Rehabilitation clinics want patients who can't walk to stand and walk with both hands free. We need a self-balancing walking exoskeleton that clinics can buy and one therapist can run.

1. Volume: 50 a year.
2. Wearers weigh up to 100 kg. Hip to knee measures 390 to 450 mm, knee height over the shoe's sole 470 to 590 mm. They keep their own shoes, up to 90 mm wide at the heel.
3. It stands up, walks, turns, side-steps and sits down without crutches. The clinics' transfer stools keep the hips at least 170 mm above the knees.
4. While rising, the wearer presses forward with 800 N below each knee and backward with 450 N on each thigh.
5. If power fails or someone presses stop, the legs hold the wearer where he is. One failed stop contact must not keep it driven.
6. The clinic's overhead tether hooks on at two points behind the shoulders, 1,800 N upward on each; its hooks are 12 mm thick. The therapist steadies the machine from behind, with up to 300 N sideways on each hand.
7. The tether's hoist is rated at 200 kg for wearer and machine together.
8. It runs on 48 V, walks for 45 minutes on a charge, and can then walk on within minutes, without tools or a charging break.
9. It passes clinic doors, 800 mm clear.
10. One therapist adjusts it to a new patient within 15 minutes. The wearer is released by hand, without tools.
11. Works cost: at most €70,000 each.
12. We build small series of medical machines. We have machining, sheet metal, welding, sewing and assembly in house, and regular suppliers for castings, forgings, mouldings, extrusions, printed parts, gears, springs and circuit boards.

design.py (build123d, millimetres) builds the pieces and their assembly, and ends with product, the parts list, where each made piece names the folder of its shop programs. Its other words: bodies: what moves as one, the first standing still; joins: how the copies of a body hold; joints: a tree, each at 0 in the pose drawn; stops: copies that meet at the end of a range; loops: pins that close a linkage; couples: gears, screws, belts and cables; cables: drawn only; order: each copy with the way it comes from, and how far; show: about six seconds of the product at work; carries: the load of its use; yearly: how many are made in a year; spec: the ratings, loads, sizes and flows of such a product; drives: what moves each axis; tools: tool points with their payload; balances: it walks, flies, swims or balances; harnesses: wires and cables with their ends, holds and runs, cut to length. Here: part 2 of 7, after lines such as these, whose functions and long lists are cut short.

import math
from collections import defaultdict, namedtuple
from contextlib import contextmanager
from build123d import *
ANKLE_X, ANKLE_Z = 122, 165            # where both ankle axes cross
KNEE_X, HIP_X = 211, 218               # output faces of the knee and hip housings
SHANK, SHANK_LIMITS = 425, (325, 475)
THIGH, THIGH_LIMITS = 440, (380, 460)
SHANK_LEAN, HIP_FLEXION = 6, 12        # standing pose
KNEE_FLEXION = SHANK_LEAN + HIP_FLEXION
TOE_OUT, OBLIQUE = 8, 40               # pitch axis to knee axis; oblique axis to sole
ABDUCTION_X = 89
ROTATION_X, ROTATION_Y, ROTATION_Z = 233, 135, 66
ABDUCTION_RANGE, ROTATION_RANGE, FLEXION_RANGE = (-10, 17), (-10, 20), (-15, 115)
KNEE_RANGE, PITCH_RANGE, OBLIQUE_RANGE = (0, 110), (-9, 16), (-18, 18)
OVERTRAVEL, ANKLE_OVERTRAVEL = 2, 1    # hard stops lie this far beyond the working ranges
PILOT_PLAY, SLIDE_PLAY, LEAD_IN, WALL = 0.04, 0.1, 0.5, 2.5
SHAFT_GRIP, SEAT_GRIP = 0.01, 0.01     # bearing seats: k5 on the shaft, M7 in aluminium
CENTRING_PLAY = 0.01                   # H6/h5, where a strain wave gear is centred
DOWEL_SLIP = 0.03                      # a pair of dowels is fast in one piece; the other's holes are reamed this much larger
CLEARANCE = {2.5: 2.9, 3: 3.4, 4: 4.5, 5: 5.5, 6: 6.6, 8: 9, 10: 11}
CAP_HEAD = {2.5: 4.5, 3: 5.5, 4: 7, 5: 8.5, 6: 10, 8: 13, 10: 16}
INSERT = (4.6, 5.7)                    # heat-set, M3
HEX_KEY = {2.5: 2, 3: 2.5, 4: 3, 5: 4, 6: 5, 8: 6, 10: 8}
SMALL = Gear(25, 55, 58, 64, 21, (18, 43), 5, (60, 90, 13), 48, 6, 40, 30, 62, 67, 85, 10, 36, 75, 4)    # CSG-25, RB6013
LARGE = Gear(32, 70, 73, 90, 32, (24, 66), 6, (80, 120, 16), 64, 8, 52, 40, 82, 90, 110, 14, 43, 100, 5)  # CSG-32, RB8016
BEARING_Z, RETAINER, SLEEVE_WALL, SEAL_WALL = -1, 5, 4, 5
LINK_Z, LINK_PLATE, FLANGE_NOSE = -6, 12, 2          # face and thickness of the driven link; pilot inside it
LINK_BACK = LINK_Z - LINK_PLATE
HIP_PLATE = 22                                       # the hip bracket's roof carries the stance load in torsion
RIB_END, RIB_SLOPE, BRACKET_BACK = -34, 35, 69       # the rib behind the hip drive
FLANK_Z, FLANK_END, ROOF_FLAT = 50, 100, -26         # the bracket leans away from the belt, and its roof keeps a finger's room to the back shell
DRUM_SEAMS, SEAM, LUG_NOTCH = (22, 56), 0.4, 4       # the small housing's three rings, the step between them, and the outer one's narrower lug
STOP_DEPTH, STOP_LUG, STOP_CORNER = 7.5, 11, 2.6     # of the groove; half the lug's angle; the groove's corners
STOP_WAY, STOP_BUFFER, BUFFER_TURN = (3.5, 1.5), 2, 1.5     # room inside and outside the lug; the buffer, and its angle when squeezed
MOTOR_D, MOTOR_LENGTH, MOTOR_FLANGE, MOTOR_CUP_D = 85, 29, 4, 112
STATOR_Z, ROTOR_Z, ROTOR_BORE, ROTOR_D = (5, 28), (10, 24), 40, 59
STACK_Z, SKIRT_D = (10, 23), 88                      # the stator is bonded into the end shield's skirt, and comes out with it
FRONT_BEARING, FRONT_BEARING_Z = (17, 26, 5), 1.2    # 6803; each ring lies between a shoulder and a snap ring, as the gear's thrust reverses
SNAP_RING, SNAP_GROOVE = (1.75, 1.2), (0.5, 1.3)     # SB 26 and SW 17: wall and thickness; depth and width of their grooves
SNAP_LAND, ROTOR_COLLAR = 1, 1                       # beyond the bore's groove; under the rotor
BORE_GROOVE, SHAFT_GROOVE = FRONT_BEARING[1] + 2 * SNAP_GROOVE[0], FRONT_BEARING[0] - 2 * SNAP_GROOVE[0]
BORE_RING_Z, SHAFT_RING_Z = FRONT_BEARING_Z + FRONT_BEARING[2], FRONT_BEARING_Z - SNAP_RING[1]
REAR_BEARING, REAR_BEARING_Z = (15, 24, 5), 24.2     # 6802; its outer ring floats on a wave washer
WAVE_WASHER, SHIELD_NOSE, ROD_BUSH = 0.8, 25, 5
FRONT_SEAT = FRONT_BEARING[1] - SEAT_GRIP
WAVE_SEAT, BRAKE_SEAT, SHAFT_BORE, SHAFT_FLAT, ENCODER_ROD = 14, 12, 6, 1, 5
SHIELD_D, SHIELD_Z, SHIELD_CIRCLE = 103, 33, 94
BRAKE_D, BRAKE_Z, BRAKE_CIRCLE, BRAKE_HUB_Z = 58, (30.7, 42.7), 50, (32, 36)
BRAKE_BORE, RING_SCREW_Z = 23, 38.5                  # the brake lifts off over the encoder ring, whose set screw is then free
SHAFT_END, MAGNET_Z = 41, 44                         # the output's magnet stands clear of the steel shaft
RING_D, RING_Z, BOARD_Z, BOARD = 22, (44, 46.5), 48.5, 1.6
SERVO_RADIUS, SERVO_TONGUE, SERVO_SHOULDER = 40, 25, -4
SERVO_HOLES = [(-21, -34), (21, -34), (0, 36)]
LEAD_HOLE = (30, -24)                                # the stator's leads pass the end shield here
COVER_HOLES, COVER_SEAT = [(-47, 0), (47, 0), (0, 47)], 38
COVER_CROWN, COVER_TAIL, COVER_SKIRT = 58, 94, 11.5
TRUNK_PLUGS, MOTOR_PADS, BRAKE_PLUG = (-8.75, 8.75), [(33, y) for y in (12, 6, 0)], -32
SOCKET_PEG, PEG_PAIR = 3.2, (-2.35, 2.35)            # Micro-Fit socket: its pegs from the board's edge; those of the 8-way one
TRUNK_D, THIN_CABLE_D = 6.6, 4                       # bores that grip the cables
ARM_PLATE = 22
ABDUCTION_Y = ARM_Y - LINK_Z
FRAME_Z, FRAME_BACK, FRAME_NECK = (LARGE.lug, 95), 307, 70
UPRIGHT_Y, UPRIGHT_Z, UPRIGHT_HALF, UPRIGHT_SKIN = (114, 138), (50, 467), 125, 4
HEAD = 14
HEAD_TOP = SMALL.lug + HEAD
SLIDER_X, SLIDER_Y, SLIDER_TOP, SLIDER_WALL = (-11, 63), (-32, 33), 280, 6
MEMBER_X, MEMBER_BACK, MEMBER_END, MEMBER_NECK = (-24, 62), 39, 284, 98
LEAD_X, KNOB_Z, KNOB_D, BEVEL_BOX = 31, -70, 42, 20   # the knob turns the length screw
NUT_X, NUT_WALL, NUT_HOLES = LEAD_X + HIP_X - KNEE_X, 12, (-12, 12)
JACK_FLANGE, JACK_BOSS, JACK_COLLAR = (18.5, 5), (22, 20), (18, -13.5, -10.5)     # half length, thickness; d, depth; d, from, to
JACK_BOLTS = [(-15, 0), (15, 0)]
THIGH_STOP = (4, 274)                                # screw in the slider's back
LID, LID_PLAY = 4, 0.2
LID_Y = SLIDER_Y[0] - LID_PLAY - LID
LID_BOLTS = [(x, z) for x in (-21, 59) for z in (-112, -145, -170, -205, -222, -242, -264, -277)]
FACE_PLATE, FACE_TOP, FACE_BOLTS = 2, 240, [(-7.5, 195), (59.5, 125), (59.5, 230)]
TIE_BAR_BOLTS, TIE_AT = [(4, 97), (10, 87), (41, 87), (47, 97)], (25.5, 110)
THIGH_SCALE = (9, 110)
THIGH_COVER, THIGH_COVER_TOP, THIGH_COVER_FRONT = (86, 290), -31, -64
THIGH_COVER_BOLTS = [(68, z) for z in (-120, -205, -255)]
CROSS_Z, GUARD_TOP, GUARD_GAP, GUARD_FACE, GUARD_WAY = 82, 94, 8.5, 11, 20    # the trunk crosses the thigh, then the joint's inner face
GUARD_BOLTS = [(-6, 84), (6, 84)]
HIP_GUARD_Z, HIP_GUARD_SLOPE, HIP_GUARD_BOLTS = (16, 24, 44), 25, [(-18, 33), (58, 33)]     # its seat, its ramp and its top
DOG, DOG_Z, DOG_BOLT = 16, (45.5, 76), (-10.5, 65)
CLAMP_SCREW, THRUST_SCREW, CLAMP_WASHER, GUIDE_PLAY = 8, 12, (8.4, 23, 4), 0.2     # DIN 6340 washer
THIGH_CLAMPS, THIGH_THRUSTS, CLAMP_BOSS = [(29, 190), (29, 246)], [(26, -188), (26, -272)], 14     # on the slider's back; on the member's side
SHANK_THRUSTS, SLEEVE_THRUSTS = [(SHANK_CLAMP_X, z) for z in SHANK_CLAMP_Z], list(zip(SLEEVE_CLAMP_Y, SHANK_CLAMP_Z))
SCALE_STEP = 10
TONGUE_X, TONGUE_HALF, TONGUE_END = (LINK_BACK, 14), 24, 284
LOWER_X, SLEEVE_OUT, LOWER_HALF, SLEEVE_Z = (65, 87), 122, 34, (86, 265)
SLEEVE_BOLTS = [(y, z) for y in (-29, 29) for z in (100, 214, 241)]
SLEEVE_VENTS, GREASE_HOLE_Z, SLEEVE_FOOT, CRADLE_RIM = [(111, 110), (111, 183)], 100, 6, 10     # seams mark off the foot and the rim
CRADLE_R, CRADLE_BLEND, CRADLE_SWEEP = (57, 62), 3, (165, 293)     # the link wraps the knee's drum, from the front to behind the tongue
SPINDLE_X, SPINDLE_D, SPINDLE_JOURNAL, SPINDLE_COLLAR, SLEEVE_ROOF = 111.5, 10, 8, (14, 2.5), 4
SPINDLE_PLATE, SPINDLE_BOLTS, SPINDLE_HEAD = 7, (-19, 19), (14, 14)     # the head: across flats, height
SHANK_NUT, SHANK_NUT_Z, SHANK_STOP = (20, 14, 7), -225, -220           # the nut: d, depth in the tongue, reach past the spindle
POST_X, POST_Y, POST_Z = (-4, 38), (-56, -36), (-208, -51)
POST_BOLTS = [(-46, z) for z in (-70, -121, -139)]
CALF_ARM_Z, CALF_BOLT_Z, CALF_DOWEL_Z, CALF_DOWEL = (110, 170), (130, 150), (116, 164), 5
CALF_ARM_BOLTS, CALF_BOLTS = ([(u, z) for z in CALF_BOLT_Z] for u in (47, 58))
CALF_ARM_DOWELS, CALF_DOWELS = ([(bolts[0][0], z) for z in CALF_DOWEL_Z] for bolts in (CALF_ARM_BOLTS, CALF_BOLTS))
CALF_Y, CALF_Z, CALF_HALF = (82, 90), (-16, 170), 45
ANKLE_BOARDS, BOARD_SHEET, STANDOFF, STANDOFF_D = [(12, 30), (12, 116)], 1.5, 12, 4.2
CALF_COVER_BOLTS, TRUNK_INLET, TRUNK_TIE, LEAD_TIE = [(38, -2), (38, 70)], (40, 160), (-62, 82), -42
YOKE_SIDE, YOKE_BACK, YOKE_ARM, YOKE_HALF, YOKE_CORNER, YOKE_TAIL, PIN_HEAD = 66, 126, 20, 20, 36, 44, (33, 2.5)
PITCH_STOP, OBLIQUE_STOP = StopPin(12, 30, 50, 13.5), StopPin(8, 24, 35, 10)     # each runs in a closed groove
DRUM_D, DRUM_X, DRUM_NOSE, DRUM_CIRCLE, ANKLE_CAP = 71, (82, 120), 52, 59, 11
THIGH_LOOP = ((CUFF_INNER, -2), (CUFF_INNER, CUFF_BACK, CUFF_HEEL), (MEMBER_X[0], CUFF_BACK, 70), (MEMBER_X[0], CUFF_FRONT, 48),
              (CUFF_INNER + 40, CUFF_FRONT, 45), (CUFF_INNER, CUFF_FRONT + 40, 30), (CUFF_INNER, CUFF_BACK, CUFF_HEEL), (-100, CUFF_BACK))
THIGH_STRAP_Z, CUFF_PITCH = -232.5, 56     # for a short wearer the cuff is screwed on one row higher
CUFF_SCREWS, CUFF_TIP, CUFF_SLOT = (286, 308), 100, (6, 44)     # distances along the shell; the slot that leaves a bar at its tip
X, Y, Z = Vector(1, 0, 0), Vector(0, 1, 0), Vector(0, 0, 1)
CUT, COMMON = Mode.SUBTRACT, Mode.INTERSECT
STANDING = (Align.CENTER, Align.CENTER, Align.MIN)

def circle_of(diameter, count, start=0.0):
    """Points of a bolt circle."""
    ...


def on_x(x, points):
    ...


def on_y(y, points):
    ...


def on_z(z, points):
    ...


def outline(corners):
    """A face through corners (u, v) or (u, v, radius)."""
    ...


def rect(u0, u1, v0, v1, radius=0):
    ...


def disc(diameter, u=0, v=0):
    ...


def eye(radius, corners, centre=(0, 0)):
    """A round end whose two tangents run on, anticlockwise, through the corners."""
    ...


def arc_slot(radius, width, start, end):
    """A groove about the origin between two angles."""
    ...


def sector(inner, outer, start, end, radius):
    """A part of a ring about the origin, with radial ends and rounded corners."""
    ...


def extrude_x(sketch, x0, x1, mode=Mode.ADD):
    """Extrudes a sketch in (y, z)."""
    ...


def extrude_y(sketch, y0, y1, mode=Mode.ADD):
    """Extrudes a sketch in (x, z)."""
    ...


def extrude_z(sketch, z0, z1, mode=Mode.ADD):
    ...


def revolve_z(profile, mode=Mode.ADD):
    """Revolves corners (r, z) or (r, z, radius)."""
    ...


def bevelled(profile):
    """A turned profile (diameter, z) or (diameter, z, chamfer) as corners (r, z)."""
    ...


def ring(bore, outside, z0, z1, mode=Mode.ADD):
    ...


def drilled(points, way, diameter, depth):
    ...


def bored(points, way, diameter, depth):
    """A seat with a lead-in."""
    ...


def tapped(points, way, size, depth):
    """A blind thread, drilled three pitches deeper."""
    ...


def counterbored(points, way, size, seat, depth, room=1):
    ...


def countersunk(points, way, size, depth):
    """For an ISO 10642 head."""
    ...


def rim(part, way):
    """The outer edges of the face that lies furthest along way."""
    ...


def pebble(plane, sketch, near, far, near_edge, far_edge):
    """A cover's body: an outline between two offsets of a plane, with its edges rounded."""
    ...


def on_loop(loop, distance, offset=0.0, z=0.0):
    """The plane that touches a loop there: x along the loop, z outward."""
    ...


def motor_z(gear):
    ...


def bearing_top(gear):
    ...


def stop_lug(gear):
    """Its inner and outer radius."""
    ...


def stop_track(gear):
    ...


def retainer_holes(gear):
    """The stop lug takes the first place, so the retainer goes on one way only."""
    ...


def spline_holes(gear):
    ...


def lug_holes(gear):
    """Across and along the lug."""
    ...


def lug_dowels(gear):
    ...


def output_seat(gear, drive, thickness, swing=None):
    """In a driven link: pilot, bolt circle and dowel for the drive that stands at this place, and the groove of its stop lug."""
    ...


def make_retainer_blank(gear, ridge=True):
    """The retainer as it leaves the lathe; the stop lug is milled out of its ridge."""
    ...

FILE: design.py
def make_retainer(gear, lug=True):
    with BuildPart() as p:
        add(make_retainer_blank(gear, ridge=False))
        if lug:
            extrude_z(sector(*stop_lug(gear), -90 - STOP_LUG, -90 + STOP_LUG, LEAD_IN), LINK_Z - STOP_DEPTH + 0.5, -RETAINER)
        countersunk(on_z(-RETAINER, retainer_holes(gear)), Z, 4, RETAINER)
    return p.part


def make_stop_buffer(gear):
    inner, outer = stop_track(gear)
    return make_patch(STOP_DEPTH - 0.5, outer - inner - 2 * STOP_CORNER - 0.3, STOP_BUFFER, 0.5)


def bore_groove():
    """Of the snap ring on the front bearing's outer ring: seat, floor, from, to."""
    flank = BORE_RING_Z + SNAP_RING[1]
    return FRONT_SEAT, BORE_GROOVE, flank - SNAP_GROOVE[1], flank


def shaft_groove():
    """Of the snap ring under the front bearing's inner ring: seat, floor, from, to."""
    return FRONT_BEARING[0] + SHAFT_GRIP, SHAFT_GROOVE, SHAFT_RING_Z, SHAFT_RING_Z + SNAP_GROOVE[1]


def grooved(seat, floor, low, high):
    return [(seat, low), (floor, low), (floor, high), (seat, high)]


def motor_flange_hub():
    seat, top = FRONT_SEAT, BORE_RING_Z + SNAP_RING[1] + SNAP_LAND
    return [(seat + 8, MOTOR_FLANGE), (seat + 8, top, LEAD_IN), (seat, top, 0.3), *grooved(*bore_groove())[::-1],
            (seat, FRONT_BEARING_Z), (seat - 3, FRONT_BEARING_Z), (seat - 3, 0)]


def make_motor_flange():
    outside = MOTOR_D - CENTRING_PLAY
    with BuildPart() as p:
        revolve_z(bevelled([(outside, 0, LEAD_IN), (outside, MOTOR_FLANGE), *motor_flange_hub()]))
        countersunk(on_z(MOTOR_FLANGE, spline_holes(SMALL)), -Z, SMALL.spline_bolt, MOTOR_FLANGE)
    return p.part


def make_motor_cup(pocket=True):
    """Carries the common motor in the large housing; the pocket clears the winding."""
    outside, hub = MOTOR_CUP_D - CENTRING_PLAY, motor_flange_hub()
    with BuildPart() as p:
        revolve_z(bevelled([(outside, 0, LEAD_IN), (outside, MOTOR_LENGTH), (SKIRT_D, MOTOR_LENGTH, 0.3), (SKIRT_D, hub[1][1]), *hub[2:]]))
        if pocket:
            ring(hub[0][0], MOTOR_D, MOTOR_FLANGE, MOTOR_LENGTH, CUT)
        counterbored(on_z(MOTOR_LENGTH, spline_holes(LARGE)), -Z, LARGE.spline_bolt, 5.5, MOTOR_LENGTH)
        tapped(on_z(MOTOR_LENGTH, circle_of(SHIELD_CIRCLE, 4, 45)), -Z, 3, 8)
    return p.part


def flat_sided(diameter, play=0.0):
    """The section of a shaft with a driving flat."""
    return disc(diameter + play) & rect(-diameter, diameter, -diameter, diameter / 2 - SHAFT_FLAT + play / 2)


def make_rotor_shaft():
    front, rear = FRONT_BEARING_Z + FRONT_BEARING[2], REAR_BEARING_Z
    front_d, rear_d = FRONT_BEARING[0] + SHAFT_GRIP, REAR_BEARING[0] + SHAFT_GRIP
    with BuildPart() as p:
        revolve_z(bevelled([(SHAFT_BORE, -11), (WAVE_SEAT, -11, LEAD_IN), (WAVE_SEAT, -1), (front_d, -1, 0.3), *grooved(*shaft_groove()), (front_d, front),
                            (19.5, front), (19.5, ROTOR_Z[0] - ROTOR_COLLAR), (ROTOR_BORE + 4, ROTOR_Z[0] - ROTOR_COLLAR), (ROTOR_BORE + 4, ROTOR_Z[0]),
                            (ROTOR_BORE - PILOT_PLAY, ROTOR_Z[0]), (ROTOR_BORE - PILOT_PLAY, ROTOR_Z[1] - 2, LEAD_IN), (17.5, ROTOR_Z[1] - 2), (17.5, rear),
                            (rear_d, rear), (rear_d, BRAKE_HUB_Z[0], LEAD_IN), (BRAKE_SEAT, BRAKE_HUB_Z[0]),
                            (BRAKE_SEAT, SHAFT_END, LEAD_IN), (SHAFT_BORE, SHAFT_END)]))
        extrude_z(rect(-8, 8, WAVE_SEAT / 2 - SHAFT_FLAT, 9), -11, -1, CUT)
        extrude_z(rect(-8, 8, BRAKE_SEAT / 2 - SHAFT_FLAT, 9), BRAKE_HUB_Z[0], SHAFT_END, CUT)
    return p.part


def make_end_shield():
    """Seats on the housing's face and is centred by its skirt. It carries stator, rear bearing, brake and servo board."""
    (low, high), pilot = STACK_Z, SKIRT_D - PILOT_PLAY
    with BuildPart() as p:
        ring(0, SHIELD_D, MOTOR_LENGTH, SHIELD_Z)
        revolve_z(bevelled([(MOTOR_D, low), (pilot, low, LEAD_IN), (pilot, MOTOR_LENGTH), (MOTOR_D - 1, MOTOR_LENGTH), (MOTOR_D - 1, high), (MOTOR_D, high)]))
        ring(0, BRAKE_D + 1, SHIELD_NOSE, MOTOR_LENGTH)
        with Locations(*on_z(SHIELD_Z, SERVO_HOLES)):
            Cylinder(3.5, BOARD_Z - SHIELD_Z, align=STANDING)
        drilled([(0, 0, SHIELD_Z)], -Z, BRAKE_D, SHIELD_Z - BRAKE_Z[0])
        bored([(0, 0, SHIELD_NOSE)], Z, REAR_BEARING[1], REAR_BEARING_Z + REAR_BEARING[2] + WAVE_WASHER - SHIELD_NOSE)
        drilled([(0, 0, SHIELD_NOSE)], Z, REAR_BEARING[1] - 3, 8)
        drilled(on_z(BRAKE_Z[0], circle_of(BRAKE_CIRCLE, 3, 30)), -Z, 3, 6)
        drilled(on_z(SHIELD_Z, COVER_HOLES), -Z, 3, 4)
        way = math.degrees(math.atan2(LEAD_HOLE[1], LEAD_HOLE[0]))
        extrude_z(arc_slot(math.hypot(*LEAD_HOLE), 7, way - 6, way + 6), MOTOR_LENGTH, SHIELD_Z, CUT)
        countersunk(on_z(SHIELD_Z, circle_of(SHIELD_CIRCLE, 4, 45)), -Z, 3, 4)
        tapped(on_z(BOARD_Z, SERVO_HOLES), -Z, 3, 8)
    return p.part


def encoder_rod_length(gear):
    return motor_z(gear) + MAGNET_Z - (bearing_top(gear) - 10)


def make_encoder_rod(gear):
    """Brings the output's angle through the hollow shaft to the servo board."""
    with BuildPart() as p:
        Cylinder(ENCODER_ROD / 2, encoder_rod_length(gear), align=STANDING)
    return p.part


def make_servo_board():
    with BuildPart() as p:
        with BuildSketch():
            Circle(SERVO_RADIUS)
            add(rect(-50, 50, -50, SERVO_SHOULDER), mode=CUT)
            add(rect(-SERVO_TONGUE, SERVO_TONGUE, -SERVO_RADIUS, 5, 3))
            with Locations(*SERVO_HOLES):
                Circle(1.6, mode=CUT)
            with Locations(*[(x + peg, SOCKET_PEG - SERVO_RADIUS) for x in TRUNK_PLUGS for peg in PEG_PAIR]):
                Circle(1.5, mode=CUT)
            for x, y in MOTOR_PADS:
                add(disc(2.15, -x, y), mode=CUT)
        extrude(amount=BOARD)
        fillet(p.edges().filter_by(Axis.Z).filter_by(lambda e: abs(abs(e.center().X) - SERVO_TONGUE) + abs(e.center().Y - SERVO_SHOULDER) < 0.1), 1)
    return p.part


def dome(radius, inset):
    return [(0, MOTOR_LENGTH - inset), (radius - inset, MOTOR_LENGTH - inset), (radius - inset, COVER_CROWN - 5 - inset, 13 - inset),
            (22, COVER_CROWN - inset, 200), (0, COVER_CROWN - inset)]


def cover_bosses(radius):
    with BuildPart() as bosses:
        with Locations(*on_z(SHIELD_Z, COVER_HOLES)):
            Cylinder(5.8, 25, align=STANDING)
        revolve_z(dome(radius, WALL / 2), COMMON)
    add(bosses.part)
    counterbored(on_z(COVER_CROWN, COVER_HOLES), -Z, 3, COVER_CROWN - COVER_SEAT, COVER_CROWN - SHIELD_Z)


def make_drum_cover():
    """Pear-shaped cover of the hip and knee drives: its tail leads the trunk into the thigh."""
    tail = lambda inset: eye(22 - inset, [(46 - 1.2 * inset, -20, 12 - inset), (-46 + 1.2 * inset, -20, 12 - inset)], (0, 22 - COVER_TAIL))
    skirt, top = MOTOR_LENGTH - COVER_SKIRT, COVER_CROWN - 5
    with BuildPart() as p:
        add(pebble(Plane.XY, tail(0), skirt, top, 0, 9))
        extrude_z(rect(-60, 60, -HEAD_TOP - 0.5, 0), skirt, MOTOR_LENGTH, CUT)
        revolve_z(dome(SMALL.radius, 0))
        revolve_z(dome(SMALL.radius, WALL), CUT)
        add(pebble(Plane.XY, tail(WALL), skirt - 1, top - WALL, 0, 9 - WALL), mode=CUT)
        extrude_z(arc_slot(SMALL.radius, 1.2, -20, 200), MOTOR_LENGTH + 8, MOTOR_LENGTH + 9, CUT)       # seam under the crown
        cover_bosses(SMALL.radius)
        for x, y in circle_of(2 * SMALL.radius, 8, 22.5):
            if y > -30:
                drilled([(x, y, MOTOR_LENGTH + 5)], Vector(-x, -y), 2, WALL + 1)      # vents
    return p.part


def trunk_slot(x, low, high):
    return rect(x - TRUNK_D / 2 - 0.1, x + TRUNK_D / 2 + 0.1, low, high, TRUNK_D / 2)


def make_end_cover(gear):
    """Round cover with a snout that grips both trunk cables"""
    with BuildPart() as p:
        revolve_z(dome(gear.radius, 0))
        extrude_y(rect(-19, 19, MOTOR_LENGTH, BOARD_Z + 3, 5), -gear.lug - 12, -30)
        revolve_z(dome(gear.radius, WALL), CUT)
        extrude_y(rect(-16, 16, MOTOR_LENGTH - 1, BOARD_Z + 0.5, 2), -gear.lug - 4, -29, CUT)
        for x in TRUNK_PLUGS:
            extrude_y(trunk_slot(x, MOTOR_LENGTH - 4, BOARD_Z - 0.5), -gear.lug - 12, -gear.lug, CUT)
        cover_bosses(gear.radius)
    return p.part


# ---- bought parts of a drive

def make_inner_ring(bearing):
    bore, outside, width = bearing
    with BuildPart() as p:
        ring(bore, bore + 0.32 * (outside - bore), 0, width)
    return p.part


def make_outer_ring(bearing):
    bore, outside, width = bearing
    race = bore + 0.32 * (outside - bore) + 0.4
    with BuildPart() as p:
        revolve_z(bevelled([(race, 0), (outside, 0, 0.3), (outside, width, 0.3), (race, width)]))
    return p.part


def make_washer(bore, outside, thickness):
    with BuildPart() as p:
        ring(bore, outside, 0, thickness)
    return p.part


def make_snap_ring(bore, gap):
    wall, thickness = SNAP_RING
    with BuildPart() as p:
        ring(bore, bore + 2 * wall, 0, thickness)
        extrude_z(rect(0, bore, -gap / 2, gap / 2), 0, thickness, CUT)
    return p.part


def make_lip_seal(gear):
    lip = gear.bearing[0] + 2 * SLEEVE_WALL
    with BuildPart() as p:
        revolve_z(bevelled([(lip + 3, -RETAINER), (lip + 2 * SEAL_WALL, -RETAINER), (lip + 2 * SEAL_WALL, BEARING_Z - 0.5),
                            (lip + 3, BEARING_Z - 0.5), (lip, -2.5), (lip, -3.5)]))
    return p.part


def make_flexspline(gear):
    foot, top = bearing_top(gear), motor_z(gear) - 1
    with BuildPart() as p:
        revolve_z(bevelled([(gear.boss / 2, foot), (gear.boss - PILOT_PLAY, foot, LEAD_IN), (gear.boss - PILOT_PLAY, foot + 3.5), (gear.cup, foot + 3.5, 1), (gear.cup, top),
                            (gear.cup - 1.6, top), (gear.cup - 1.6, foot + 4.3, 1), (gear.boss + 2, foot + 4.3), (gear.boss + 2, foot + 6), (gear.boss / 2, foot + 6)]))
        drilled(on_z(foot, circle_of(gear.boss_circle, 8)), Z, CLEARANCE[gear.bolt], 6)
    return p.part


def make_circular_spline(gear):
    with BuildPart() as p:
        ring(gear.cup + 0.4, gear.spline - CENTRING_PLAY, gear.spline_z, motor_z(gear))
        ring(gear.cup + 0.4, gear.spigot - 0.4, gear.spline_z - 3, gear.spline_z)
        drilled(on_z(gear.spline_z, spline_holes(gear)), Z, CLEARANCE[gear.spline_bolt], gear.spline_width)
    return p.part


def make_wave_generator(gear):
    with BuildPart() as p:
        revolve_z(bevelled([(0, -11), (24, -11), (24, -8), (gear.cup - 18, -8), (gear.cup - 18, -10), (gear.cup - 2, -10), (gear.cup - 2, -1), (0, -1)]))
        extrude_z(flat_sided(WAVE_SEAT, PILOT_PLAY), -11, -1, CUT)
    return p.part


def make_stator():
    with BuildPart() as p:
        ring(ROTOR_D + 1, MOTOR_D - PILOT_PLAY, *STACK_Z)
        ring(ROTOR_D + 2, MOTOR_D - 3, *STATOR_Z)       # potted winding
    return p.part


def make_rotor():
    with BuildPart() as p:
        revolve_z(bevelled([(ROTOR_BORE, ROTOR_Z[0], LEAD_IN), (ROTOR_D, ROTOR_Z[0]), (ROTOR_D, ROTOR_Z[1]), (ROTOR_BORE, ROTOR_Z[1])]))
    return p.part


def make_brake():
    with BuildPart() as p:
        ring(BRAKE_BORE, BRAKE_D - 0.2, *BRAKE_Z)
        counterbored(on_z(BRAKE_Z[1], circle_of(BRAKE_CIRCLE, 3, 30)), -Z, 3, 5, 12)
    return p.part


def make_brake_hub():
    with BuildPart() as p:
        ring(0, BRAKE_BORE - 0.4, *BRAKE_HUB_Z)
        extrude_z(flat_sided(BRAKE_SEAT, PILOT_PLAY), *BRAKE_HUB_Z, CUT)
    return p.part


RING_HUB, RING_FLAT = 17, BRAKE_SEAT / 2 - SHAFT_FLAT
RING_THREAD = [(0, RING_HUB / 2, RING_SCREW_Z)], -Y, 3, RING_HUB / 2 - RING_FLAT


def make_encoder_ring():
    """Ten poles, whose fields cancel on the axis, where the output's magnet is read. Its hub keeps the brake's on the shaft."""
    with BuildPart() as p:
        ring(0, RING_HUB, BRAKE_HUB_Z[1], RING_Z[0])
        drilled(*RING_THREAD)
        ring(0, RING_D, *RING_Z)
        extrude_z(flat_sided(BRAKE_SEAT, PILOT_PLAY), BRAKE_HUB_Z[1], RING_Z[1], CUT)
    return p.part


# ======================================================================== standard parts

def screw_body(size, length, head, key, socket):
    """Shank, head profile and hexagon socket (from, to)."""
    point = min(0.12 * size, 0.6)
    revolve_z([(0, -length), (size / 2 - point, -length), (size / 2, point - length), *head, (0, head[-1][1])])
    extrude_z(outline(circle_of(key / math.cos(math.pi / 6), 6)), *socket, CUT)


def make_cap_screw(size, length):
    head = CAP_HEAD[size] / 2
    with BuildPart() as p:
        screw_body(size, length, [(size / 2, 0), (head, 0), (head, 0.9 * size), (0.9 * head, size)], HEX_KEY[size], (0.45 * size, size))
    return p.part


def make_button_screw(size, length):
    r = min(0.95 * size, 7)
    head = [(size / 2, 0), (r, 0), (r, 0.08 * size), (0.91 * r, 0.22 * size), (0.42 * r, 0.55 * size)]
    with BuildPart() as p:
        screw_body(size, length, head, 0.62 * size, (0.2 * size, 0.55 * size))
    return p.part


def make_sunk_screw(size, length):
    with BuildPart() as p:
        screw_body(size, length, [(size / 2, -0.62 * size), (1.12 * size, 0)], 0.62 * size, (-0.44 * size, 0))
    return p.part


def make_set_screw(size, length):
    with BuildPart() as p:
        screw_body(size, length, [(size / 2, 0)], size / 2, (-0.4 * size, 0))
    return p.part


def make_thin_nut(size, flats):
    with BuildPart() as p:
        extrude_z(outline(circle_of(flats / math.cos(math.pi / 6), 6)), 0, size / 2)
        revolve_z(bevelled([(size, 0), (flats + 2.4, 0, 1.1), (flats + 2.4, size / 2, 1.1), (size, size / 2)]), COMMON)
    return p.part


def make_tapping_screw(size, length):
    with BuildPart() as p:
        revolve_z([(0, -length), (0.3, -length), (size / 2, 0.8 * size - length), (size / 2, 0), (2.75, 0), (2.75, 1.4), (1.8, 2.4), (0, 2.4)])
        for recess in (rect(-1.4, 1.4, -0.35, 0.35), rect(-0.35, 0.35, -1.4, 1.4)):
            extrude_z(recess, 1.1, 2.4, CUT)
    return p.part


def make_dowel(size, length):
    with BuildPart() as p:
        revolve_z(bevelled([(0, 0), (size + SHAFT_GRIP, 0, 0.4), (size + SHAFT_GRIP, length, 0.4), (0, length)]))
    return p.part


def make_magnet():
    """Magnetised across its diameter."""
    with BuildPart() as p:
        Cylinder(ENCODER_ROD / 2, 2, align=STANDING)
    return p.part


def make_standoff():
    with BuildPart() as p:
        ring(3, STANDOFF_D, 0, STANDOFF)
    return p.part


def make_insert():
    with BuildPart() as p:
        ring(3, INSERT[0], 0, INSERT[1])
    return p.part


def make_clinch_nut():
    with BuildPart() as p:
        ring(3, STANDOFF_D, -0.9, 0)
        ring(3, 6.3, 0, 1.5)
    return p.part


CLIP_REACH, CLIP_HEIGHT, CLIP_TAB = 8, 4.1, 1.6


def make_cable_clip(bore):
    """The cable runs along y above the origin, the screw stands at +x."""
    with BuildPart() as p:
        extrude_y(disc(2 * CLIP_HEIGHT, 0, CLIP_HEIGHT), -4, 4)
        extrude_z(rect(-1, CLIP_REACH + 4, -4, 4), 0, CLIP_TAB)
        extrude_y(disc(bore, 0, CLIP_HEIGHT), -4, 4, CUT)
        drilled([(CLIP_REACH, 0, 0)], Z, CLEARANCE[3], CLIP_TAB)
    return p.part


# ======================================================================== hip

def facing(origin, z_dir, y_dir):
    return Plane(origin, Vector(y_dir).cross(Vector(z_dir)), z_dir).location


def clip_hole(clip):
    """Place and way of the screw of a cable clip."""
    return [(clip * Pos(CLIP_REACH, 0, 0)).position], -Plane(clip).z_dir


def clip_holes(clip):
    """The holes of a clip on the left side and of its mirror image."""
    (hole,), down = clip_hole(clip)
    return [(side * hole.X, hole.Y, hole.Z) for side in (-1, 1)], down


# where each drive stands on the link that it turns
ARM_DRIVE = facing((0, -LINK_Z, 0), Y, -Z)
ROTATION_DRIVE = facing((ROTATION_X - HIP_X, ROTATION_Y, ROTATION_Z), -Z, -Y)
HIP_DRIVE, KNEE_DRIVE = facing((0, 0, 0), X, Z), facing((0, 0, 0), X, -Z)
FLEXION_DRIVE, FLEXION_SWING = Rot(-HIP_FLEXION, 0, 0) * HIP_DRIVE, [HIP_FLEXION - angle for angle in reversed(FLEXION_RANGE)]
# cable clips
BRACKET_CLIP = facing((LINK_BACK, 60, 2), -X, Y)
LID_CLIP, SLIDER_CLIP = facing((56, LID_Y, -188), -Y, -Z), facing((5, SLIDER_Y[0], 232), -Y, Z)
SHANK_CLIP = facing((LINK_BACK, 28, -36), -X, Z - Y)
CALF_CLIP = facing((-CALF_HALF - 7, CALF_Y[1], 20), Y, -Z)
INLET_CLIP = facing((TRUNK_INLET[0], CALF_Y[1], TRUNK_INLET[1]), Y, -X)
PELVIS_CLIP, ARM_CLIP = facing((122, ABDUCTION_Y + 2, 87), -Y, (4, 0, -3)), facing((101, 0, 22), Y, -Z)
UPRIGHT_CLIP = facing((-100, UPRIGHT_Y[1], 114), Y, -Z)
RIB_CLIP, TRAY_CLIP = facing((102, UPRIGHT_Y[1], 180), Y, -Z), facing((80, 256, FRAME_Z[1]), Z, Y)     # keep the trunks out of the battery's way


def arm_points(points):
    """Holes of the rotation drive's lug, on the abduction arm."""
    return [(ROTATION_X - ABDUCTION_X + across, ROTATION_Z - along) for across, along in points]

def make_abduction_arm():
    """From the abduction output to the lug of the rotation drive"""
    middle, half, low = ROTATION_X - ABDUCTION_X, SMALL.lug_width / 2, ROTATION_Z - motor_z(SMALL) - MOTOR_LENGTH
    with BuildPart() as p:
        extrude_y(eye(LARGE.radius, [(middle - half, low, 40), (middle + half, low, 10), (middle + half, ROTATION_Z, 10)]), -ARM_PLATE, 0)
        chamfer(rim(p, -Y), 1.5)
        extrude_y(outline([(50, -30, 7), (106, 2, 7), (106, 56, 7), (50, 56, 7)]), -ARM_PLATE, -9, CUT)
        output_seat(LARGE, ARM_DRIVE, ARM_PLATE, ABDUCTION_RANGE)
        counterbored(on_y(0, arm_points(lug_holes(SMALL))), -Y, 8, 8, ARM_PLATE)
        drilled(on_y(-ARM_PLATE, arm_points(lug_dowels(SMALL))), Y, SMALL.dowel + DOWEL_SLIP, 6)
        tapped(*clip_hole(ARM_CLIP), 3, 6)
    return p.part


def make_hip_bracket():
    """From the rotation output, over and down to the output of the flexion drive."""
    under, top, neck, back = ROTATION_Z - LINK_Z, ROTATION_Z - LINK_Z + HIP_PLATE, 56, BRACKET_BACK
    centre, crest = (ROTATION_X - HIP_X, ROTATION_Y), RIB_END + (neck - LINK_Z) / math.tan(math.radians(RIB_SLOPE))
    with BuildPart() as p:
        side = eye(SMALL.radius, [(back, -28, 20), (back, under, 11), (200, under), (200, top), (40, top, 30)])
        extrude_x(side, LINK_BACK, neck)
        extrude_z(rect(-60, 90, 120, 210), under - 1, top + 1, CUT)
        extrude_z(eye(SMALL.radius, [(LINK_BACK, 86, 12), (LINK_BACK, 62), (neck, 62), (neck, 80, 20)], centre), under, top)
        extrude_x(disc(2 * SMALL.radius + 4), LINK_Z, neck, CUT)
        extrude_x(rect(-60, 14, 0, 100), LINK_Z, neck, CUT)                 # the thigh cover swings up to here
        extrude_y(outline([(LINK_Z, -60), (LINK_Z, RIB_END), (neck, crest), (neck, -60)]), 0, 80, CUT)     # the rib runs out
        extrude(Pos(LINK_BACK, 0, FLANK_Z) * Rot(0, RIB_SLOPE, 0) * rect(-70, 0, -80, FLANK_END, 12), 90, mode=CUT)
        extrude_z(rect(-60, ROOF_FLAT, FLANK_END, 210), under, top, CUT)
        output_seat(SMALL, ROTATION_DRIVE, HIP_PLATE, ROTATION_RANGE)
        output_seat(SMALL, FLEXION_DRIVE, LINK_PLATE, FLEXION_SWING)
        tapped(*clip_hole(BRACKET_CLIP), 3, 6)
        tapped(on_x(LINK_BACK, HIP_GUARD_BOLTS), X, 3, 6.5)
    return p.part


def make_hip_guard():
    """Keeps the wearer's hip off the trunk. It stands on the bracket, and its ramp stays clear of the belt in abduction."""
    (seat, ramp, top), face = HIP_GUARD_Z, LINK_BACK - GUARD_FACE
    with BuildPart() as p:
        extrude_x(eye(SMALL.radius, [(BRACKET_BACK, -14, 10), (BRACKET_BACK, SMALL.radius)]) & rect(-70, BRACKET_BACK, -70, top, 8), face, LINK_BACK)
        extrude_x(rect(-70, 70, -70, seat), LINK_BACK - GUARD_GAP, LINK_BACK, CUT)
        extrude_y(outline([(face, ramp), (face + (top - ramp) * math.tan(math.radians(HIP_GUARD_SLOPE)), top), (face, top)]), -70, 70, CUT)
        counterbored(on_x(face, HIP_GUARD_BOLTS), X, 3, GUARD_FACE - WALL, GUARD_FACE)
    return p.part


def make_joint_guard(cover=True):
    """Clamps the trunk on the thigh, and at the knee covers it where it crosses the joint's inner face."""
    tail = [(29, GUARD_TOP, 8), (-29, GUARD_TOP, 8)]
    with BuildPart() as p:
        extrude_z(eye(SMALL.radius, tail) if cover else outline([*tail, (-29, SMALL.lug + 1, 2), (29, SMALL.lug + 1, 2)]), GUARD_GAP, GUARD_FACE)
        chamfer(rim(p, Z), 0.8)
        extrude_z(rect(-29, 29, SMALL.lug + 1, 69, 2), 0, GUARD_GAP)
        extrude_z(rect(-12, 12, 64, GUARD_TOP - 2, 2), 0, GUARD_GAP)
        for x in (-GUARD_WAY, GUARD_WAY):
            extrude_y(trunk_slot(x, -4, TRUNK_D - 0.2), SMALL.lug, 70, CUT)
        countersunk(on_z(GUARD_FACE, GUARD_BOLTS), -Z, 3, GUARD_FACE)
    return p.part


# ======================================================================== thigh

def thigh_stop_slot():
    """Ends of the stop screw's travel on the member."""
    return [THIGH_STOP[1] - length for length in reversed(THIGH_LIMITS)]


def make_thigh_member():
    """A channel, open to the front, in which the slider runs."""
    shift, front = KNEE_X - HIP_X, LID_Y + LID
    inner, outer, floor = SLIDER_X[0] + shift, SLIDER_X[1] + shift + GUIDE_PLAY, SLIDER_Y[1]
    ((clamp, first), (_, last)), slot = THIGH_CLAMPS, CLEARANCE[CLAMP_SCREW] / 2
    tip, stop, (low, high) = motor_z(SMALL) + MOTOR_LENGTH, THIGH_STOP[0] + shift, thigh_stop_slot()
    with BuildPart() as p:
        extrude_y(outline([(LINK_BACK, -SMALL.lug), (LINK_BACK, -MEMBER_NECK), (MEMBER_X[0], -MEMBER_NECK), (MEMBER_X[0], -MEMBER_END),
                           (MEMBER_X[1], -MEMBER_END), (MEMBER_X[1], -HEAD_TOP), (tip, -HEAD_TOP), (tip, -SMALL.lug)]), front, MEMBER_BACK)
        extrude_y(outline([(inner, -MEMBER_END - 1), (outer, -MEMBER_END - 1), (outer, -HEAD_TOP, 6.5), (inner + 7, -HEAD_TOP, 6.5),
                           (inner + 7, -MEMBER_NECK + 5, 9), (inner, -MEMBER_NECK - 5, 9)]), front, floor, CUT)
        half = BEVEL_BOX / 2
        extrude_z(rect(LEAD_X - half - 0.2, LEAD_X + half + 0.2, -half - 0.4, half, 3.5), -HEAD_TOP, -SMALL.lug, CUT)
        extrude_y(rect(LEAD_X - 4.5, LEAD_X + 4.5, -90, KNOB_Z + 4.5, 4.5), front, 0, CUT)                     # knob shaft
        extrude_y(rect(stop - 3.6, stop + 3.6, low - 3.5, high + 3.5, 3.5), floor, MEMBER_BACK, CUT)
        extrude_y(rect(clamp + shift - slot, clamp + shift + slot, first - THIGH_LIMITS[1] - slot, last - THIGH_LIMITS[0] + slot, slot), floor, MEMBER_BACK, CUT)
        for y, z in THIGH_THRUSTS:
            extrude_x(disc(CLAMP_BOSS, y, z), MEMBER_X[1], outer + THRUST_SCREW - 1)
        drilled(on_x(outer, THIGH_THRUSTS), X, CLAMP_SCREW, THRUST_SCREW)
        extrude_x(rect(-13, 13, -CROSS_Z - 8, -CROSS_Z + 6, 5), outer - 9, MEMBER_X[1], CUT)                  # trunk ways
        extrude_x(rect(GUARD_WAY - 5, GUARD_WAY + 5, -GUARD_TOP + 1, -HEAD_TOP + 3, 4.5), LINK_BACK, 0, CUT)
        drilled(on_z(-SMALL.lug, [p[::-1] for p in lug_holes(SMALL)]), -Z, CLEARANCE[8], HEAD)
        drilled(on_z(-SMALL.lug, [p[::-1] for p in lug_dowels(SMALL)]), -Z, SMALL.dowel + DOWEL_SLIP, 5.5)
        drilled([(LEAD_X + x, y, -SMALL.lug) for x, y in JACK_BOLTS], -Z, 4, HEAD)
        tapped(on_y(front, LID_BOLTS), Y, 3, 9)
        drilled(on_x(LINK_BACK, [(y, -z) for y, z in GUARD_BOLTS]), X, 3, 8)
        drilled([on_loop(THIGH_LOOP, s, 0, THIGH_STRAP_Z + row * CUFF_PITCH / 2).origin for s in CUFF_SCREWS for row in range(-1, 4)], X, 4, 7)
    return p.part


def make_thigh_lid():
    """Closes the channel and backs the cover; the slider's cable clip runs in its slot."""
    with BuildPart() as p:
        extrude_z(outline([(LINK_BACK, -80, 3), (MEMBER_X[0], -102, 3), (MEMBER_X[0], -MEMBER_END, 3), (73, -MEMBER_END, 3), (73, -80, 3)]), 0, LID)
        extrude_z(rect(-10, 14, -240, -112, 5), 0, LID, CUT)
        extrude_z(rect(38, 53, -112, -86, 5), 0, LID, CUT)
        drilled(on_z(0, LID_BOLTS + THIGH_COVER_BOLTS), Z, CLEARANCE[3], LID)
        drilled([(q.X, q.Z, 0) for q in clip_hole(LID_CLIP)[0]], Z, 3, LID)
    return p.part


def make_thigh_slider():
    """Lower thigh: a box with the knee block at its foot and the length nut at its top."""
    (inner, outer), (front, back), tip = SLIDER_X, SLIDER_Y, motor_z(SMALL) + MOTOR_LENGTH
    bolts, dowels, face = [p[::-1] for p in lug_holes(SMALL)], [p[::-1] for p in lug_dowels(SMALL)], front + FACE_PLATE
    with BuildPart() as p:
        extrude_y(outline([(LINK_BACK, SMALL.lug), (tip, SMALL.lug), (tip, HEAD_TOP), (outer, HEAD_TOP), (outer, SLIDER_TOP, 3),
                           (inner, SLIDER_TOP, 10), (inner, GUARD_TOP), (LINK_BACK, GUARD_TOP)]), front, back)
        extrude_y(rect(-30, 80, HEAD_TOP, SLIDER_TOP), front, face, CUT)
        extrude_y(rect(inner + SLIDER_WALL + 0.5, outer - SLIDER_WALL - 0.5, HEAD_TOP, SLIDER_TOP - NUT_WALL, 6.5), front, back - 4, CUT)
        for x, z in THIGH_CLAMPS:
            extrude_y(disc(CLAMP_BOSS, x, z), back - CLAMP_BOSS, back)
        drilled(on_y(back, THIGH_CLAMPS), -Y, CLAMP_SCREW, CLAMP_BOSS)
        extrude_x(rect(-13, 13, CROSS_Z - 6, CROSS_Z + 8, 5), outer - 11, outer, CUT)                         # trunk ways
        extrude_x(rect(-GUARD_WAY - 5, -GUARD_WAY + 5, HEAD_TOP - 3, GUARD_TOP - 1, 4.5), LINK_BACK, 2, CUT)
        extrude_x(rect(-DOG / 2 - 0.05, DOG / 2 + 0.05, 40, DOG_Z[1] + SLIDE_PLAY, 3), LINK_BACK, LINK_Z + 0.5, CUT)
        countersunk(on_y(front, [DOG_BOLT]), Y, 5, -front)
        drilled(on_z(SMALL.lug, bolts), Z, CLEARANCE[8], HEAD)
        drilled(on_z(SMALL.lug, dowels), Z, SMALL.dowel + DOWEL_SLIP, 5.5)
        drilled(on_z(SLIDER_TOP, bolts), -Z, CLEARANCE[8], NUT_WALL)                                          # for the key
        bored([(NUT_X, 0, SLIDER_TOP)], -Z, 17, NUT_WALL)
        drilled([(NUT_X + x, 0, SLIDER_TOP) for x in NUT_HOLES], -Z, 3, NUT_WALL + 1)
        tapped(on_y(face, FACE_BOLTS), Y, 2.5, 8)
        tapped(on_y(back, [THIGH_STOP]), -Y, 4, 11)
        drilled(on_x(LINK_BACK, GUARD_BOLTS), X, 3, 14)
    return p.part


def make_slider_plate():
    inner, outer = SLIDER_X
    notch = (inner + THIGH_SCALE[0] + 0.3, HEAD_TOP + THIGH_SCALE[1] + 0.6)
    with BuildPart() as p:
        extrude_z(outline([(notch[0], HEAD_TOP + 0.3), (outer - 0.1, HEAD_TOP + 0.3), (outer - 0.1, FACE_TOP, 2), (inner + 0.1, FACE_TOP, 2),
                           (inner + 0.1, notch[1]), notch]), 0, FACE_PLATE)
        countersunk(on_z(FACE_PLATE, TIE_BAR_BOLTS), -Z, 3, FACE_PLATE)
        countersunk(on_z(FACE_PLATE, FACE_BOLTS), -Z, 2.5, FACE_PLATE)
        drilled([(q.X, q.Z, 0) for q in clip_hole(SLIDER_CLIP)[0]], Z, STANDOFF_D, FACE_PLATE)
    return p.part


def make_tie_bar():
    """Behind the slider plate: the trunk is tied to it."""
    with BuildPart() as p:
        extrude_z(rect(-26.5, 26.5, 82.5, TIE_AT[1] + 9, 3), 0, 4)
        extrude_z(rect(-9, 9, TIE_AT[1] - 4, TIE_AT[1] + 4, 2.5), 2, 4, CUT)
        for side in (-1, 1):
            extrude_z(rect(3 * side, 9 * side, TIE_AT[1] - 4, TIE_AT[1] + 4, 2.5), 0, 4, CUT)
        drilled([(x - TIE_AT[0], y, 0) for x, y in TIE_BAR_BOLTS], Z, 3, 4)
    return p.part


def make_scale(width, length, thickness, first, travel):
    """A strip with a tick every centimetre of the length setting."""
    with BuildPart() as p:
        extrude_z(rect(-width / 2, width / 2, 0, length, 1), 0, thickness)
        with BuildSketch(Plane.XY.offset(thickness)):
            with Locations(*[(0, first + k) for k in range(0, travel + 1, SCALE_STEP)]):
                Rectangle(width - 3, 0.2)
        extrude(amount=-0.3, mode=CUT)
    return p.part


THIGH_TICKS = (*THIGH_SCALE, FACE_PLATE, THIGH_LIMITS[0] - MEMBER_END - HEAD_TOP, THIGH_LIMITS[1] - THIGH_LIMITS[0])
SHANK_TICKS = (9, 160, 0.8, 5, SHANK_LIMITS[1] - SHANK_LIMITS[0])


def make_length_nut():
    with BuildPart() as p:
        revolve_z(bevelled([(12, -16), (17 - PILOT_PLAY, -16, LEAD_IN), (17 - PILOT_PLAY, 0), (32, 0), (32, 3, LEAD_IN), (12, 3)]))
        drilled([(x, 0, 0) for x in NUT_HOLES], Z, CLEARANCE[3], 3)
    return p.part


def make_thigh_cover():
    """Origin under the knob, on the lid."""
    (width, length), top, depth = THIGH_COVER, THIGH_COVER_TOP - KNOB_Z, LID_Y - THIGH_COVER_FRONT
    oval = lambda inset: rect(inset - width / 2, width / 2 - inset, top - length + inset, top - inset, width / 2 - 1 - inset)
    bolts = [(x - LEAD_X, z - KNOB_Z) for x, z in THIGH_COVER_BOLTS]
    with BuildPart() as p:
        add(pebble(Plane.XY, oval(0), 0, depth, 0, 7))
        add(pebble(Plane.XY, oval(WALL), 0, depth - WALL, 0, 7 - WALL), mode=CUT)
        ring(0, KNOB_D + 7, depth - 13, depth - 1)
        drilled([(0, 0, depth)], -Z, KNOB_D + 2, 14)                                    # the cover lifts off over the knob
        for x, y in bolts:
            extrude_z(rect(x - 4, width / 2 - 1, y - 4, y + 4, 2), 0, 14)
        drilled(on_z(0, bolts), Z, 2.3, 10)
        extrude_x(disc(2 * SMALL.radius + 3, -KNOB_Z, LID_Y), -width, width, CUT)       # sits on the hip drum
    return p.part


def make_thigh_knob():
    """Flush knob with a half-moon grip."""
    with BuildPart() as p:
        revolve_z([(0, -18), (6, -18), (6, -10), (KNOB_D / 2, -10), (KNOB_D / 2, 0, 1.5), (0, 0)])
        extrude_z(disc(KNOB_D - 7) & rect(-30, 30, -1, 30), -7.5, 0, CUT)
        extrude_z(disc(KNOB_D - 7) & rect(-30, 30, -30, -5), -1.5, 0, CUT)
        extrude_z(flat_sided(6, 0.1), -18, -9.5, CUT)
    return p.part


JACK_SEAT = -HEAD_TOP - KNOB_Z
JACK_FOOT = JACK_SEAT - JACK_BOSS[1]


def make_bevel_case():
    """Its flange bears on the thigh's head; the screw's collar runs between two thrust bearings in its boss. Origin where its shafts cross."""
    half, (reach, flange), (collar, low, high) = BEVEL_BOX / 2, JACK_FLANGE, JACK_COLLAR
    with BuildPart() as p:
        extrude_z(rect(-half, half, -half, half, 3.5), JACK_SEAT, 11)
        extrude_z(rect(-reach, reach, -half - 1, half + 1, 3), JACK_SEAT - flange, JACK_SEAT)
        ring(0, JACK_BOSS[0] - 0.2, JACK_FOOT, JACK_SEAT - flange)
        Box(11, 11, 11, mode=CUT)
        ring(0, collar + 0.4, low - 0.02, high + 0.02, CUT)
        drilled([(0, 0, JACK_FOOT)], Z, 10.2, -JACK_FOOT)
        drilled([(0, -half - 1, 0)], Y, 6.2, 7)
        drilled(on_z(JACK_SEAT, JACK_BOLTS), -Z, CLEARANCE[4], flange)
    return p.part


def make_bevel_input():
    with BuildPart() as p:
        extrude_y(disc(6), THIGH_COVER_FRONT + 18, -4.2)
        with Locations(Plane.XZ.offset(3.2)):
            Cone(3, 5, 2, align=STANDING)
        extrude_y(flat_sided(6), THIGH_COVER_FRONT + 9.5, THIGH_COVER_FRONT + 18)
    return p.part


LENGTH_SCREW = (JACK_FOOT - 0.2, -132)


def make_length_screw():
    (start, end), (collar, low, high) = LENGTH_SCREW, JACK_COLLAR
    with BuildPart() as p:
        revolve_z(bevelled([(0, end), (12, end, 1), (12, start), (10, start), (10, low), (collar, low), (collar, high), (10, high), (10, -5.2), (6, -3.2), (0, -3.2)]))
    return p.part


# ======================================================================== shank

SHANK_SHIFT = KNEE_X - ANKLE_X
TOED = Rot(0, 0, TOE_OUT)
DRUM_AT = TOED * facing((0, 0, 0), X, Z)


def dog_way():
    """The notch that the knee dog runs in. At each stop the dog's flank lies flat on its end."""
    first, last, floor = 90 - KNEE_RANGE[1] - OVERTRAVEL, 90 - KNEE_RANGE[0] + OVERTRAVEL, DOG_Z[0] - 0.5
    at = lambda r, side, angle: tuple(Vector(r, side * DOG / 2).rotate(Axis.Z, angle))[:2]
    way = (outline([at(30, -1, first), at(64, -1, first), at(140, 0, (first + last) / 2), at(64, 1, last), at(30, 1, last)]) - disc(2 * floor)).face()
    return way.fillet_2d(3.1, way.vertices().filter_by(lambda v: math.hypot(v.X, v.Y) < floor + 0.01))


def make_upper_shank():
    """The knee's output eye with its cradle, the tongue that the lower shank slides on, and a leg for the shin post."""
    front, back, half = *POST_Y, TONGUE_HALF
    (inside, outside), shoulder = CRADLE_R, SLEEVE_Z[1] - SHANK_LIMITS[0] + 5.7
    first, last = (tuple(Vector(90, 0).rotate(Axis.Z, angle))[:2] for angle in CRADLE_SWEEP)
    with BuildPart() as p:
        with BuildSketch(Plane.YZ.offset(LINK_BACK)) as side:
            Circle(SMALL.radius)
            add(arc_slot(outside - 20, 40, CRADLE_SWEEP[0], 215))
            add(outline([(0, 0), (front, 0), (front, -150, 6), (back, -150, 4), (back, shoulder, 5.5), (-half, shoulder, 5.5),
                         (-half, -TONGUE_END, 6), (half, -TONGUE_END, 6), (half, shoulder, 5.5), (half + 18, shoulder, 6), (half + 18, 0)]))
            fillet(side.vertices().filter_by(lambda v: abs(math.hypot(v.X, v.Y) - SMALL.radius) < 0.01 and abs(v.Y) > 5), 12)
            fillet(side.vertices().filter_by(lambda v: abs(math.hypot(v.X, v.Y) - outside) + abs(v.X - front) < 0.01), 12)
        extrude(amount=TONGUE_X[1] - LINK_BACK)
        cradle = arc_slot(inside + 5, 10, *CRADLE_SWEEP)
        add(pebble(Plane.YZ, disc(2 * inside) + outline([(0, 0), last, (90, last[1]), (90, 90), (first[0], 90), first]) - cradle,
                   LINK_Z, TONGUE_X[1], CRADLE_BLEND, 0), mode=CUT)                   # the drum, and where the thigh swings
        extrude_x(rect(-90, (back - half) / 2, -170, 0) - disc(2 * outside), POST_X[0], TONGUE_X[1], CUT)
        extrude_x(dog_way(), LINK_BACK, LINK_Z, CUT)
        extrude_x(arc_slot(outside + 12 - SEAM, 24, CRADLE_SWEEP[0] - 5, 232), TONGUE_X[1] - CRADLE_RIM, TONGUE_X[1], CUT)
        for low, high in ((12 - TONGUE_END, SHANK_NUT_Z - 16), (SHANK_NUT_Z + 16, -130)):
            extrude_x(rect(-11, 11, low, high, 8.5), LINK_BACK + 6, TONGUE_X[1], CUT)
        output_seat(SMALL, Rot(-KNEE_FLEXION, 0, 0) * KNEE_DRIVE, LINK_PLATE)
        bored([(TONGUE_X[1], 0, SHANK_NUT_Z)], -X, *SHANK_NUT[:2])
        tapped([(LINK_BACK, 0, SHANK_STOP)], X, 4, 10)
        countersunk(on_x(LINK_BACK, POST_BOLTS), X, 6, POST_X[0] - LINK_BACK)
        tapped(*clip_hole(SHANK_CLIP), 3, 6)
    return p.part


def stop_groove(pin, start, end):
    return arc_slot(pin.radius, pin.d + 0.4, start - ANKLE_OVERTRAVEL, end + ANKLE_OVERTRAVEL)


def make_lower_shank():
    """Inner half of the shank's guide, running down to the seat of the ankle drum and the groove of the pitch stop."""
    (inner, outer), half = LOWER_X, LOWER_HALF
    drum, floor = Plane(DRUM_AT), TONGUE_X[0] + SHANK_SHIFT
    seat, room = drum.offset(DRUM_X[0]), DRUM_D / 2 + 1
    with BuildPart() as p:
        extrude_x(eye(DRUM_D / 2, [(41, -60, 13), (71, -29, 13), (58, CALF_ARM_Z[0], 40), (58, CALF_ARM_Z[1], 8),     # a spine behind the eye
                                   (half, CALF_ARM_Z[1], 9), (half, SLEEVE_Z[1], 3), (-half, SLEEVE_Z[1], 3), (-half, 45, 40)], (seat.origin.Y, 0)), inner, outer)
        extrude_x(rect(-TONGUE_HALF, TONGUE_HALF + GUIDE_PLAY, 38, SLEEVE_Z[1] + 20, 8.5), floor, outer, CUT)
        drilled(on_y(half, SHANK_THRUSTS), -Y, CLAMP_SCREW, half - TONGUE_HALF)
        extrude_z(TOED * rect(40, YOKE_SIDE + 1, -60, 80), -70, 37, CUT)                # faced square to the pitch axis
        extrude(seat * eye(room, [(-70, -10), (-70, -70), (room, -70)]), outer - inner, dir=drum.z_dir, mode=CUT)     # the spine keeps its thickness
        groove = stop_groove(PITCH_STOP, -OBLIQUE - PITCH_RANGE[1], -OBLIQUE - PITCH_RANGE[0])
        extrude(TOED * (Plane.YZ.offset(YOKE_SIDE) * groove), PITCH_STOP.proud + 0.5, dir=drum.z_dir, mode=CUT)
        low, high = (SHANK_STOP + length for length in SHANK_LIMITS)
        extrude_x(rect(-3.6, 3.6, low - 3.5, high + 3.5, 3.5), inner, floor, CUT)
        bored([seat.origin], -drum.z_dir, DRUM_NOSE, 20)
        drilled([seat.from_local_coords(q) for q in circle_of(DRUM_CIRCLE, 6)], -drum.z_dir, 4, 20)
        tapped(on_x(outer, SLEEVE_BOLTS), -X, 4, 12)
        counterbored(on_x(outer, CALF_ARM_BOLTS), -X, 6, 8, outer - inner)
        drilled(on_x(inner, CALF_ARM_DOWELS), X, CALF_DOWEL, 7)
    return p.part


def make_shank_sleeve():
    """Outer half of the shank's guide, with the channel of the spindle and its nut."""
    slot, floor, (low, high) = TONGUE_HALF + GUIDE_PLAY, TONGUE_X[1] + SHANK_SHIFT + GUIDE_PLAY, SLEEVE_Z
    with BuildPart() as p:
        extrude_x(rect(-LOWER_HALF, LOWER_HALF, low, high, 3), LOWER_X[1], SLEEVE_OUT)
        chamfer(rim(p, X), 0.6)
        extrude_z(rect(0, 130, -40, 40) - rect(0, SLEEVE_OUT - 2 * SEAM, 2 * SEAM - LOWER_HALF, LOWER_HALF - 2 * SEAM), low, low + SLEEVE_FOOT, CUT)
        extrude_x(rect(-slot, slot, 0, 300), LOWER_X[1], floor, CUT)
        drilled(on_x(SLEEVE_OUT, SLEEVE_THRUSTS), -X, CLAMP_SCREW, SLEEVE_OUT - floor)
        extrude_x(rect(-13, 13, 0, high - SLEEVE_ROOF, 9), floor, SLEEVE_OUT - 3, CUT)
        drilled([(SPINDLE_X, 0, high)], -Z, SPINDLE_JOURNAL + 0.1, SLEEVE_ROOF + 1)
        tapped([(SPINDLE_X, y, low) for y in SPINDLE_BOLTS], Z, 5, 11)
        drilled(on_y(-LOWER_HALF, SLEEVE_VENTS), Y, 3.5, 2 * LOWER_HALF)
        counterbored(on_x(SLEEVE_OUT, SLEEVE_BOLTS), -X, 4, 10, SLEEVE_OUT - LOWER_X[1], room=0.5)
        drilled([(SLEEVE_OUT, 0, GREASE_HOLE_Z)], -X, 4, 3)
    return p.part


SPINDLE_FOOT = SLEEVE_Z[0] - SPINDLE_PLATE - SLIDE_PLAY - SPINDLE_HEAD[1]
SPINDLE_RELIEF = (7.7, 3)
SPINDLE_THREAD = (SLEEVE_Z[0] + SPINDLE_COLLAR[1] + SPINDLE_RELIEF[1], SLEEVE_Z[1] - SLEEVE_ROOF - 0.3)


def make_shank_spindle():
    """Its collar stands on the spindle plate, its tip runs in the sleeve's roof."""
    journal, (start, end), seat, tip = SPINDLE_JOURNAL - PILOT_PLAY, SPINDLE_THREAD, SLEEVE_Z[0], SLEEVE_Z[1] - 0.5
    (collar, height), neck = SPINDLE_COLLAR, SPINDLE_RELIEF[0]
    with BuildPart() as p:
        revolve_z(bevelled([(0, SPINDLE_FOOT), (journal, SPINDLE_FOOT, LEAD_IN), (journal, seat), (collar, seat), (collar, seat + height), (neck, seat + height),
                            (neck, start), (SPINDLE_D, start), (SPINDLE_D, end - 1), (journal, end), (journal, tip, LEAD_IN), (0, tip)]))
        drilled([(0, -SPINDLE_D / 2, SPINDLE_FOOT + SPINDLE_HEAD[1] / 2)], Y, 3, SPINDLE_D)
    return p.part


def make_spindle_plate():
    """The spindle's thrust bearing."""
    with BuildPart() as p:
        extrude_z(rect(-8, 8, SPINDLE_BOLTS[0] - 6, SPINDLE_BOLTS[1] + 6, 3), 0, SPINDLE_PLATE)
        drilled([(0, 0, 0)], Z, SPINDLE_JOURNAL, SPINDLE_PLATE)
        countersunk([(0, y, 0) for y in SPINDLE_BOLTS], Z, 5, SPINDLE_PLATE)
    return p.part


def make_spindle_head():
    """Turned by the fingers or a ratchet spanner; a cross pin holds it."""
    flats, height = SPINDLE_HEAD
    with BuildPart() as p:
        extrude_z(outline((x, y, 1) for x, y in circle_of(flats / math.cos(math.pi / 6), 6)), 0, height)
        drilled([(0, 0, 0)], Z, SPINDLE_JOURNAL, height)
        drilled([(0, -flats / 2, height / 2)], Y, 3, flats)
    return p.part
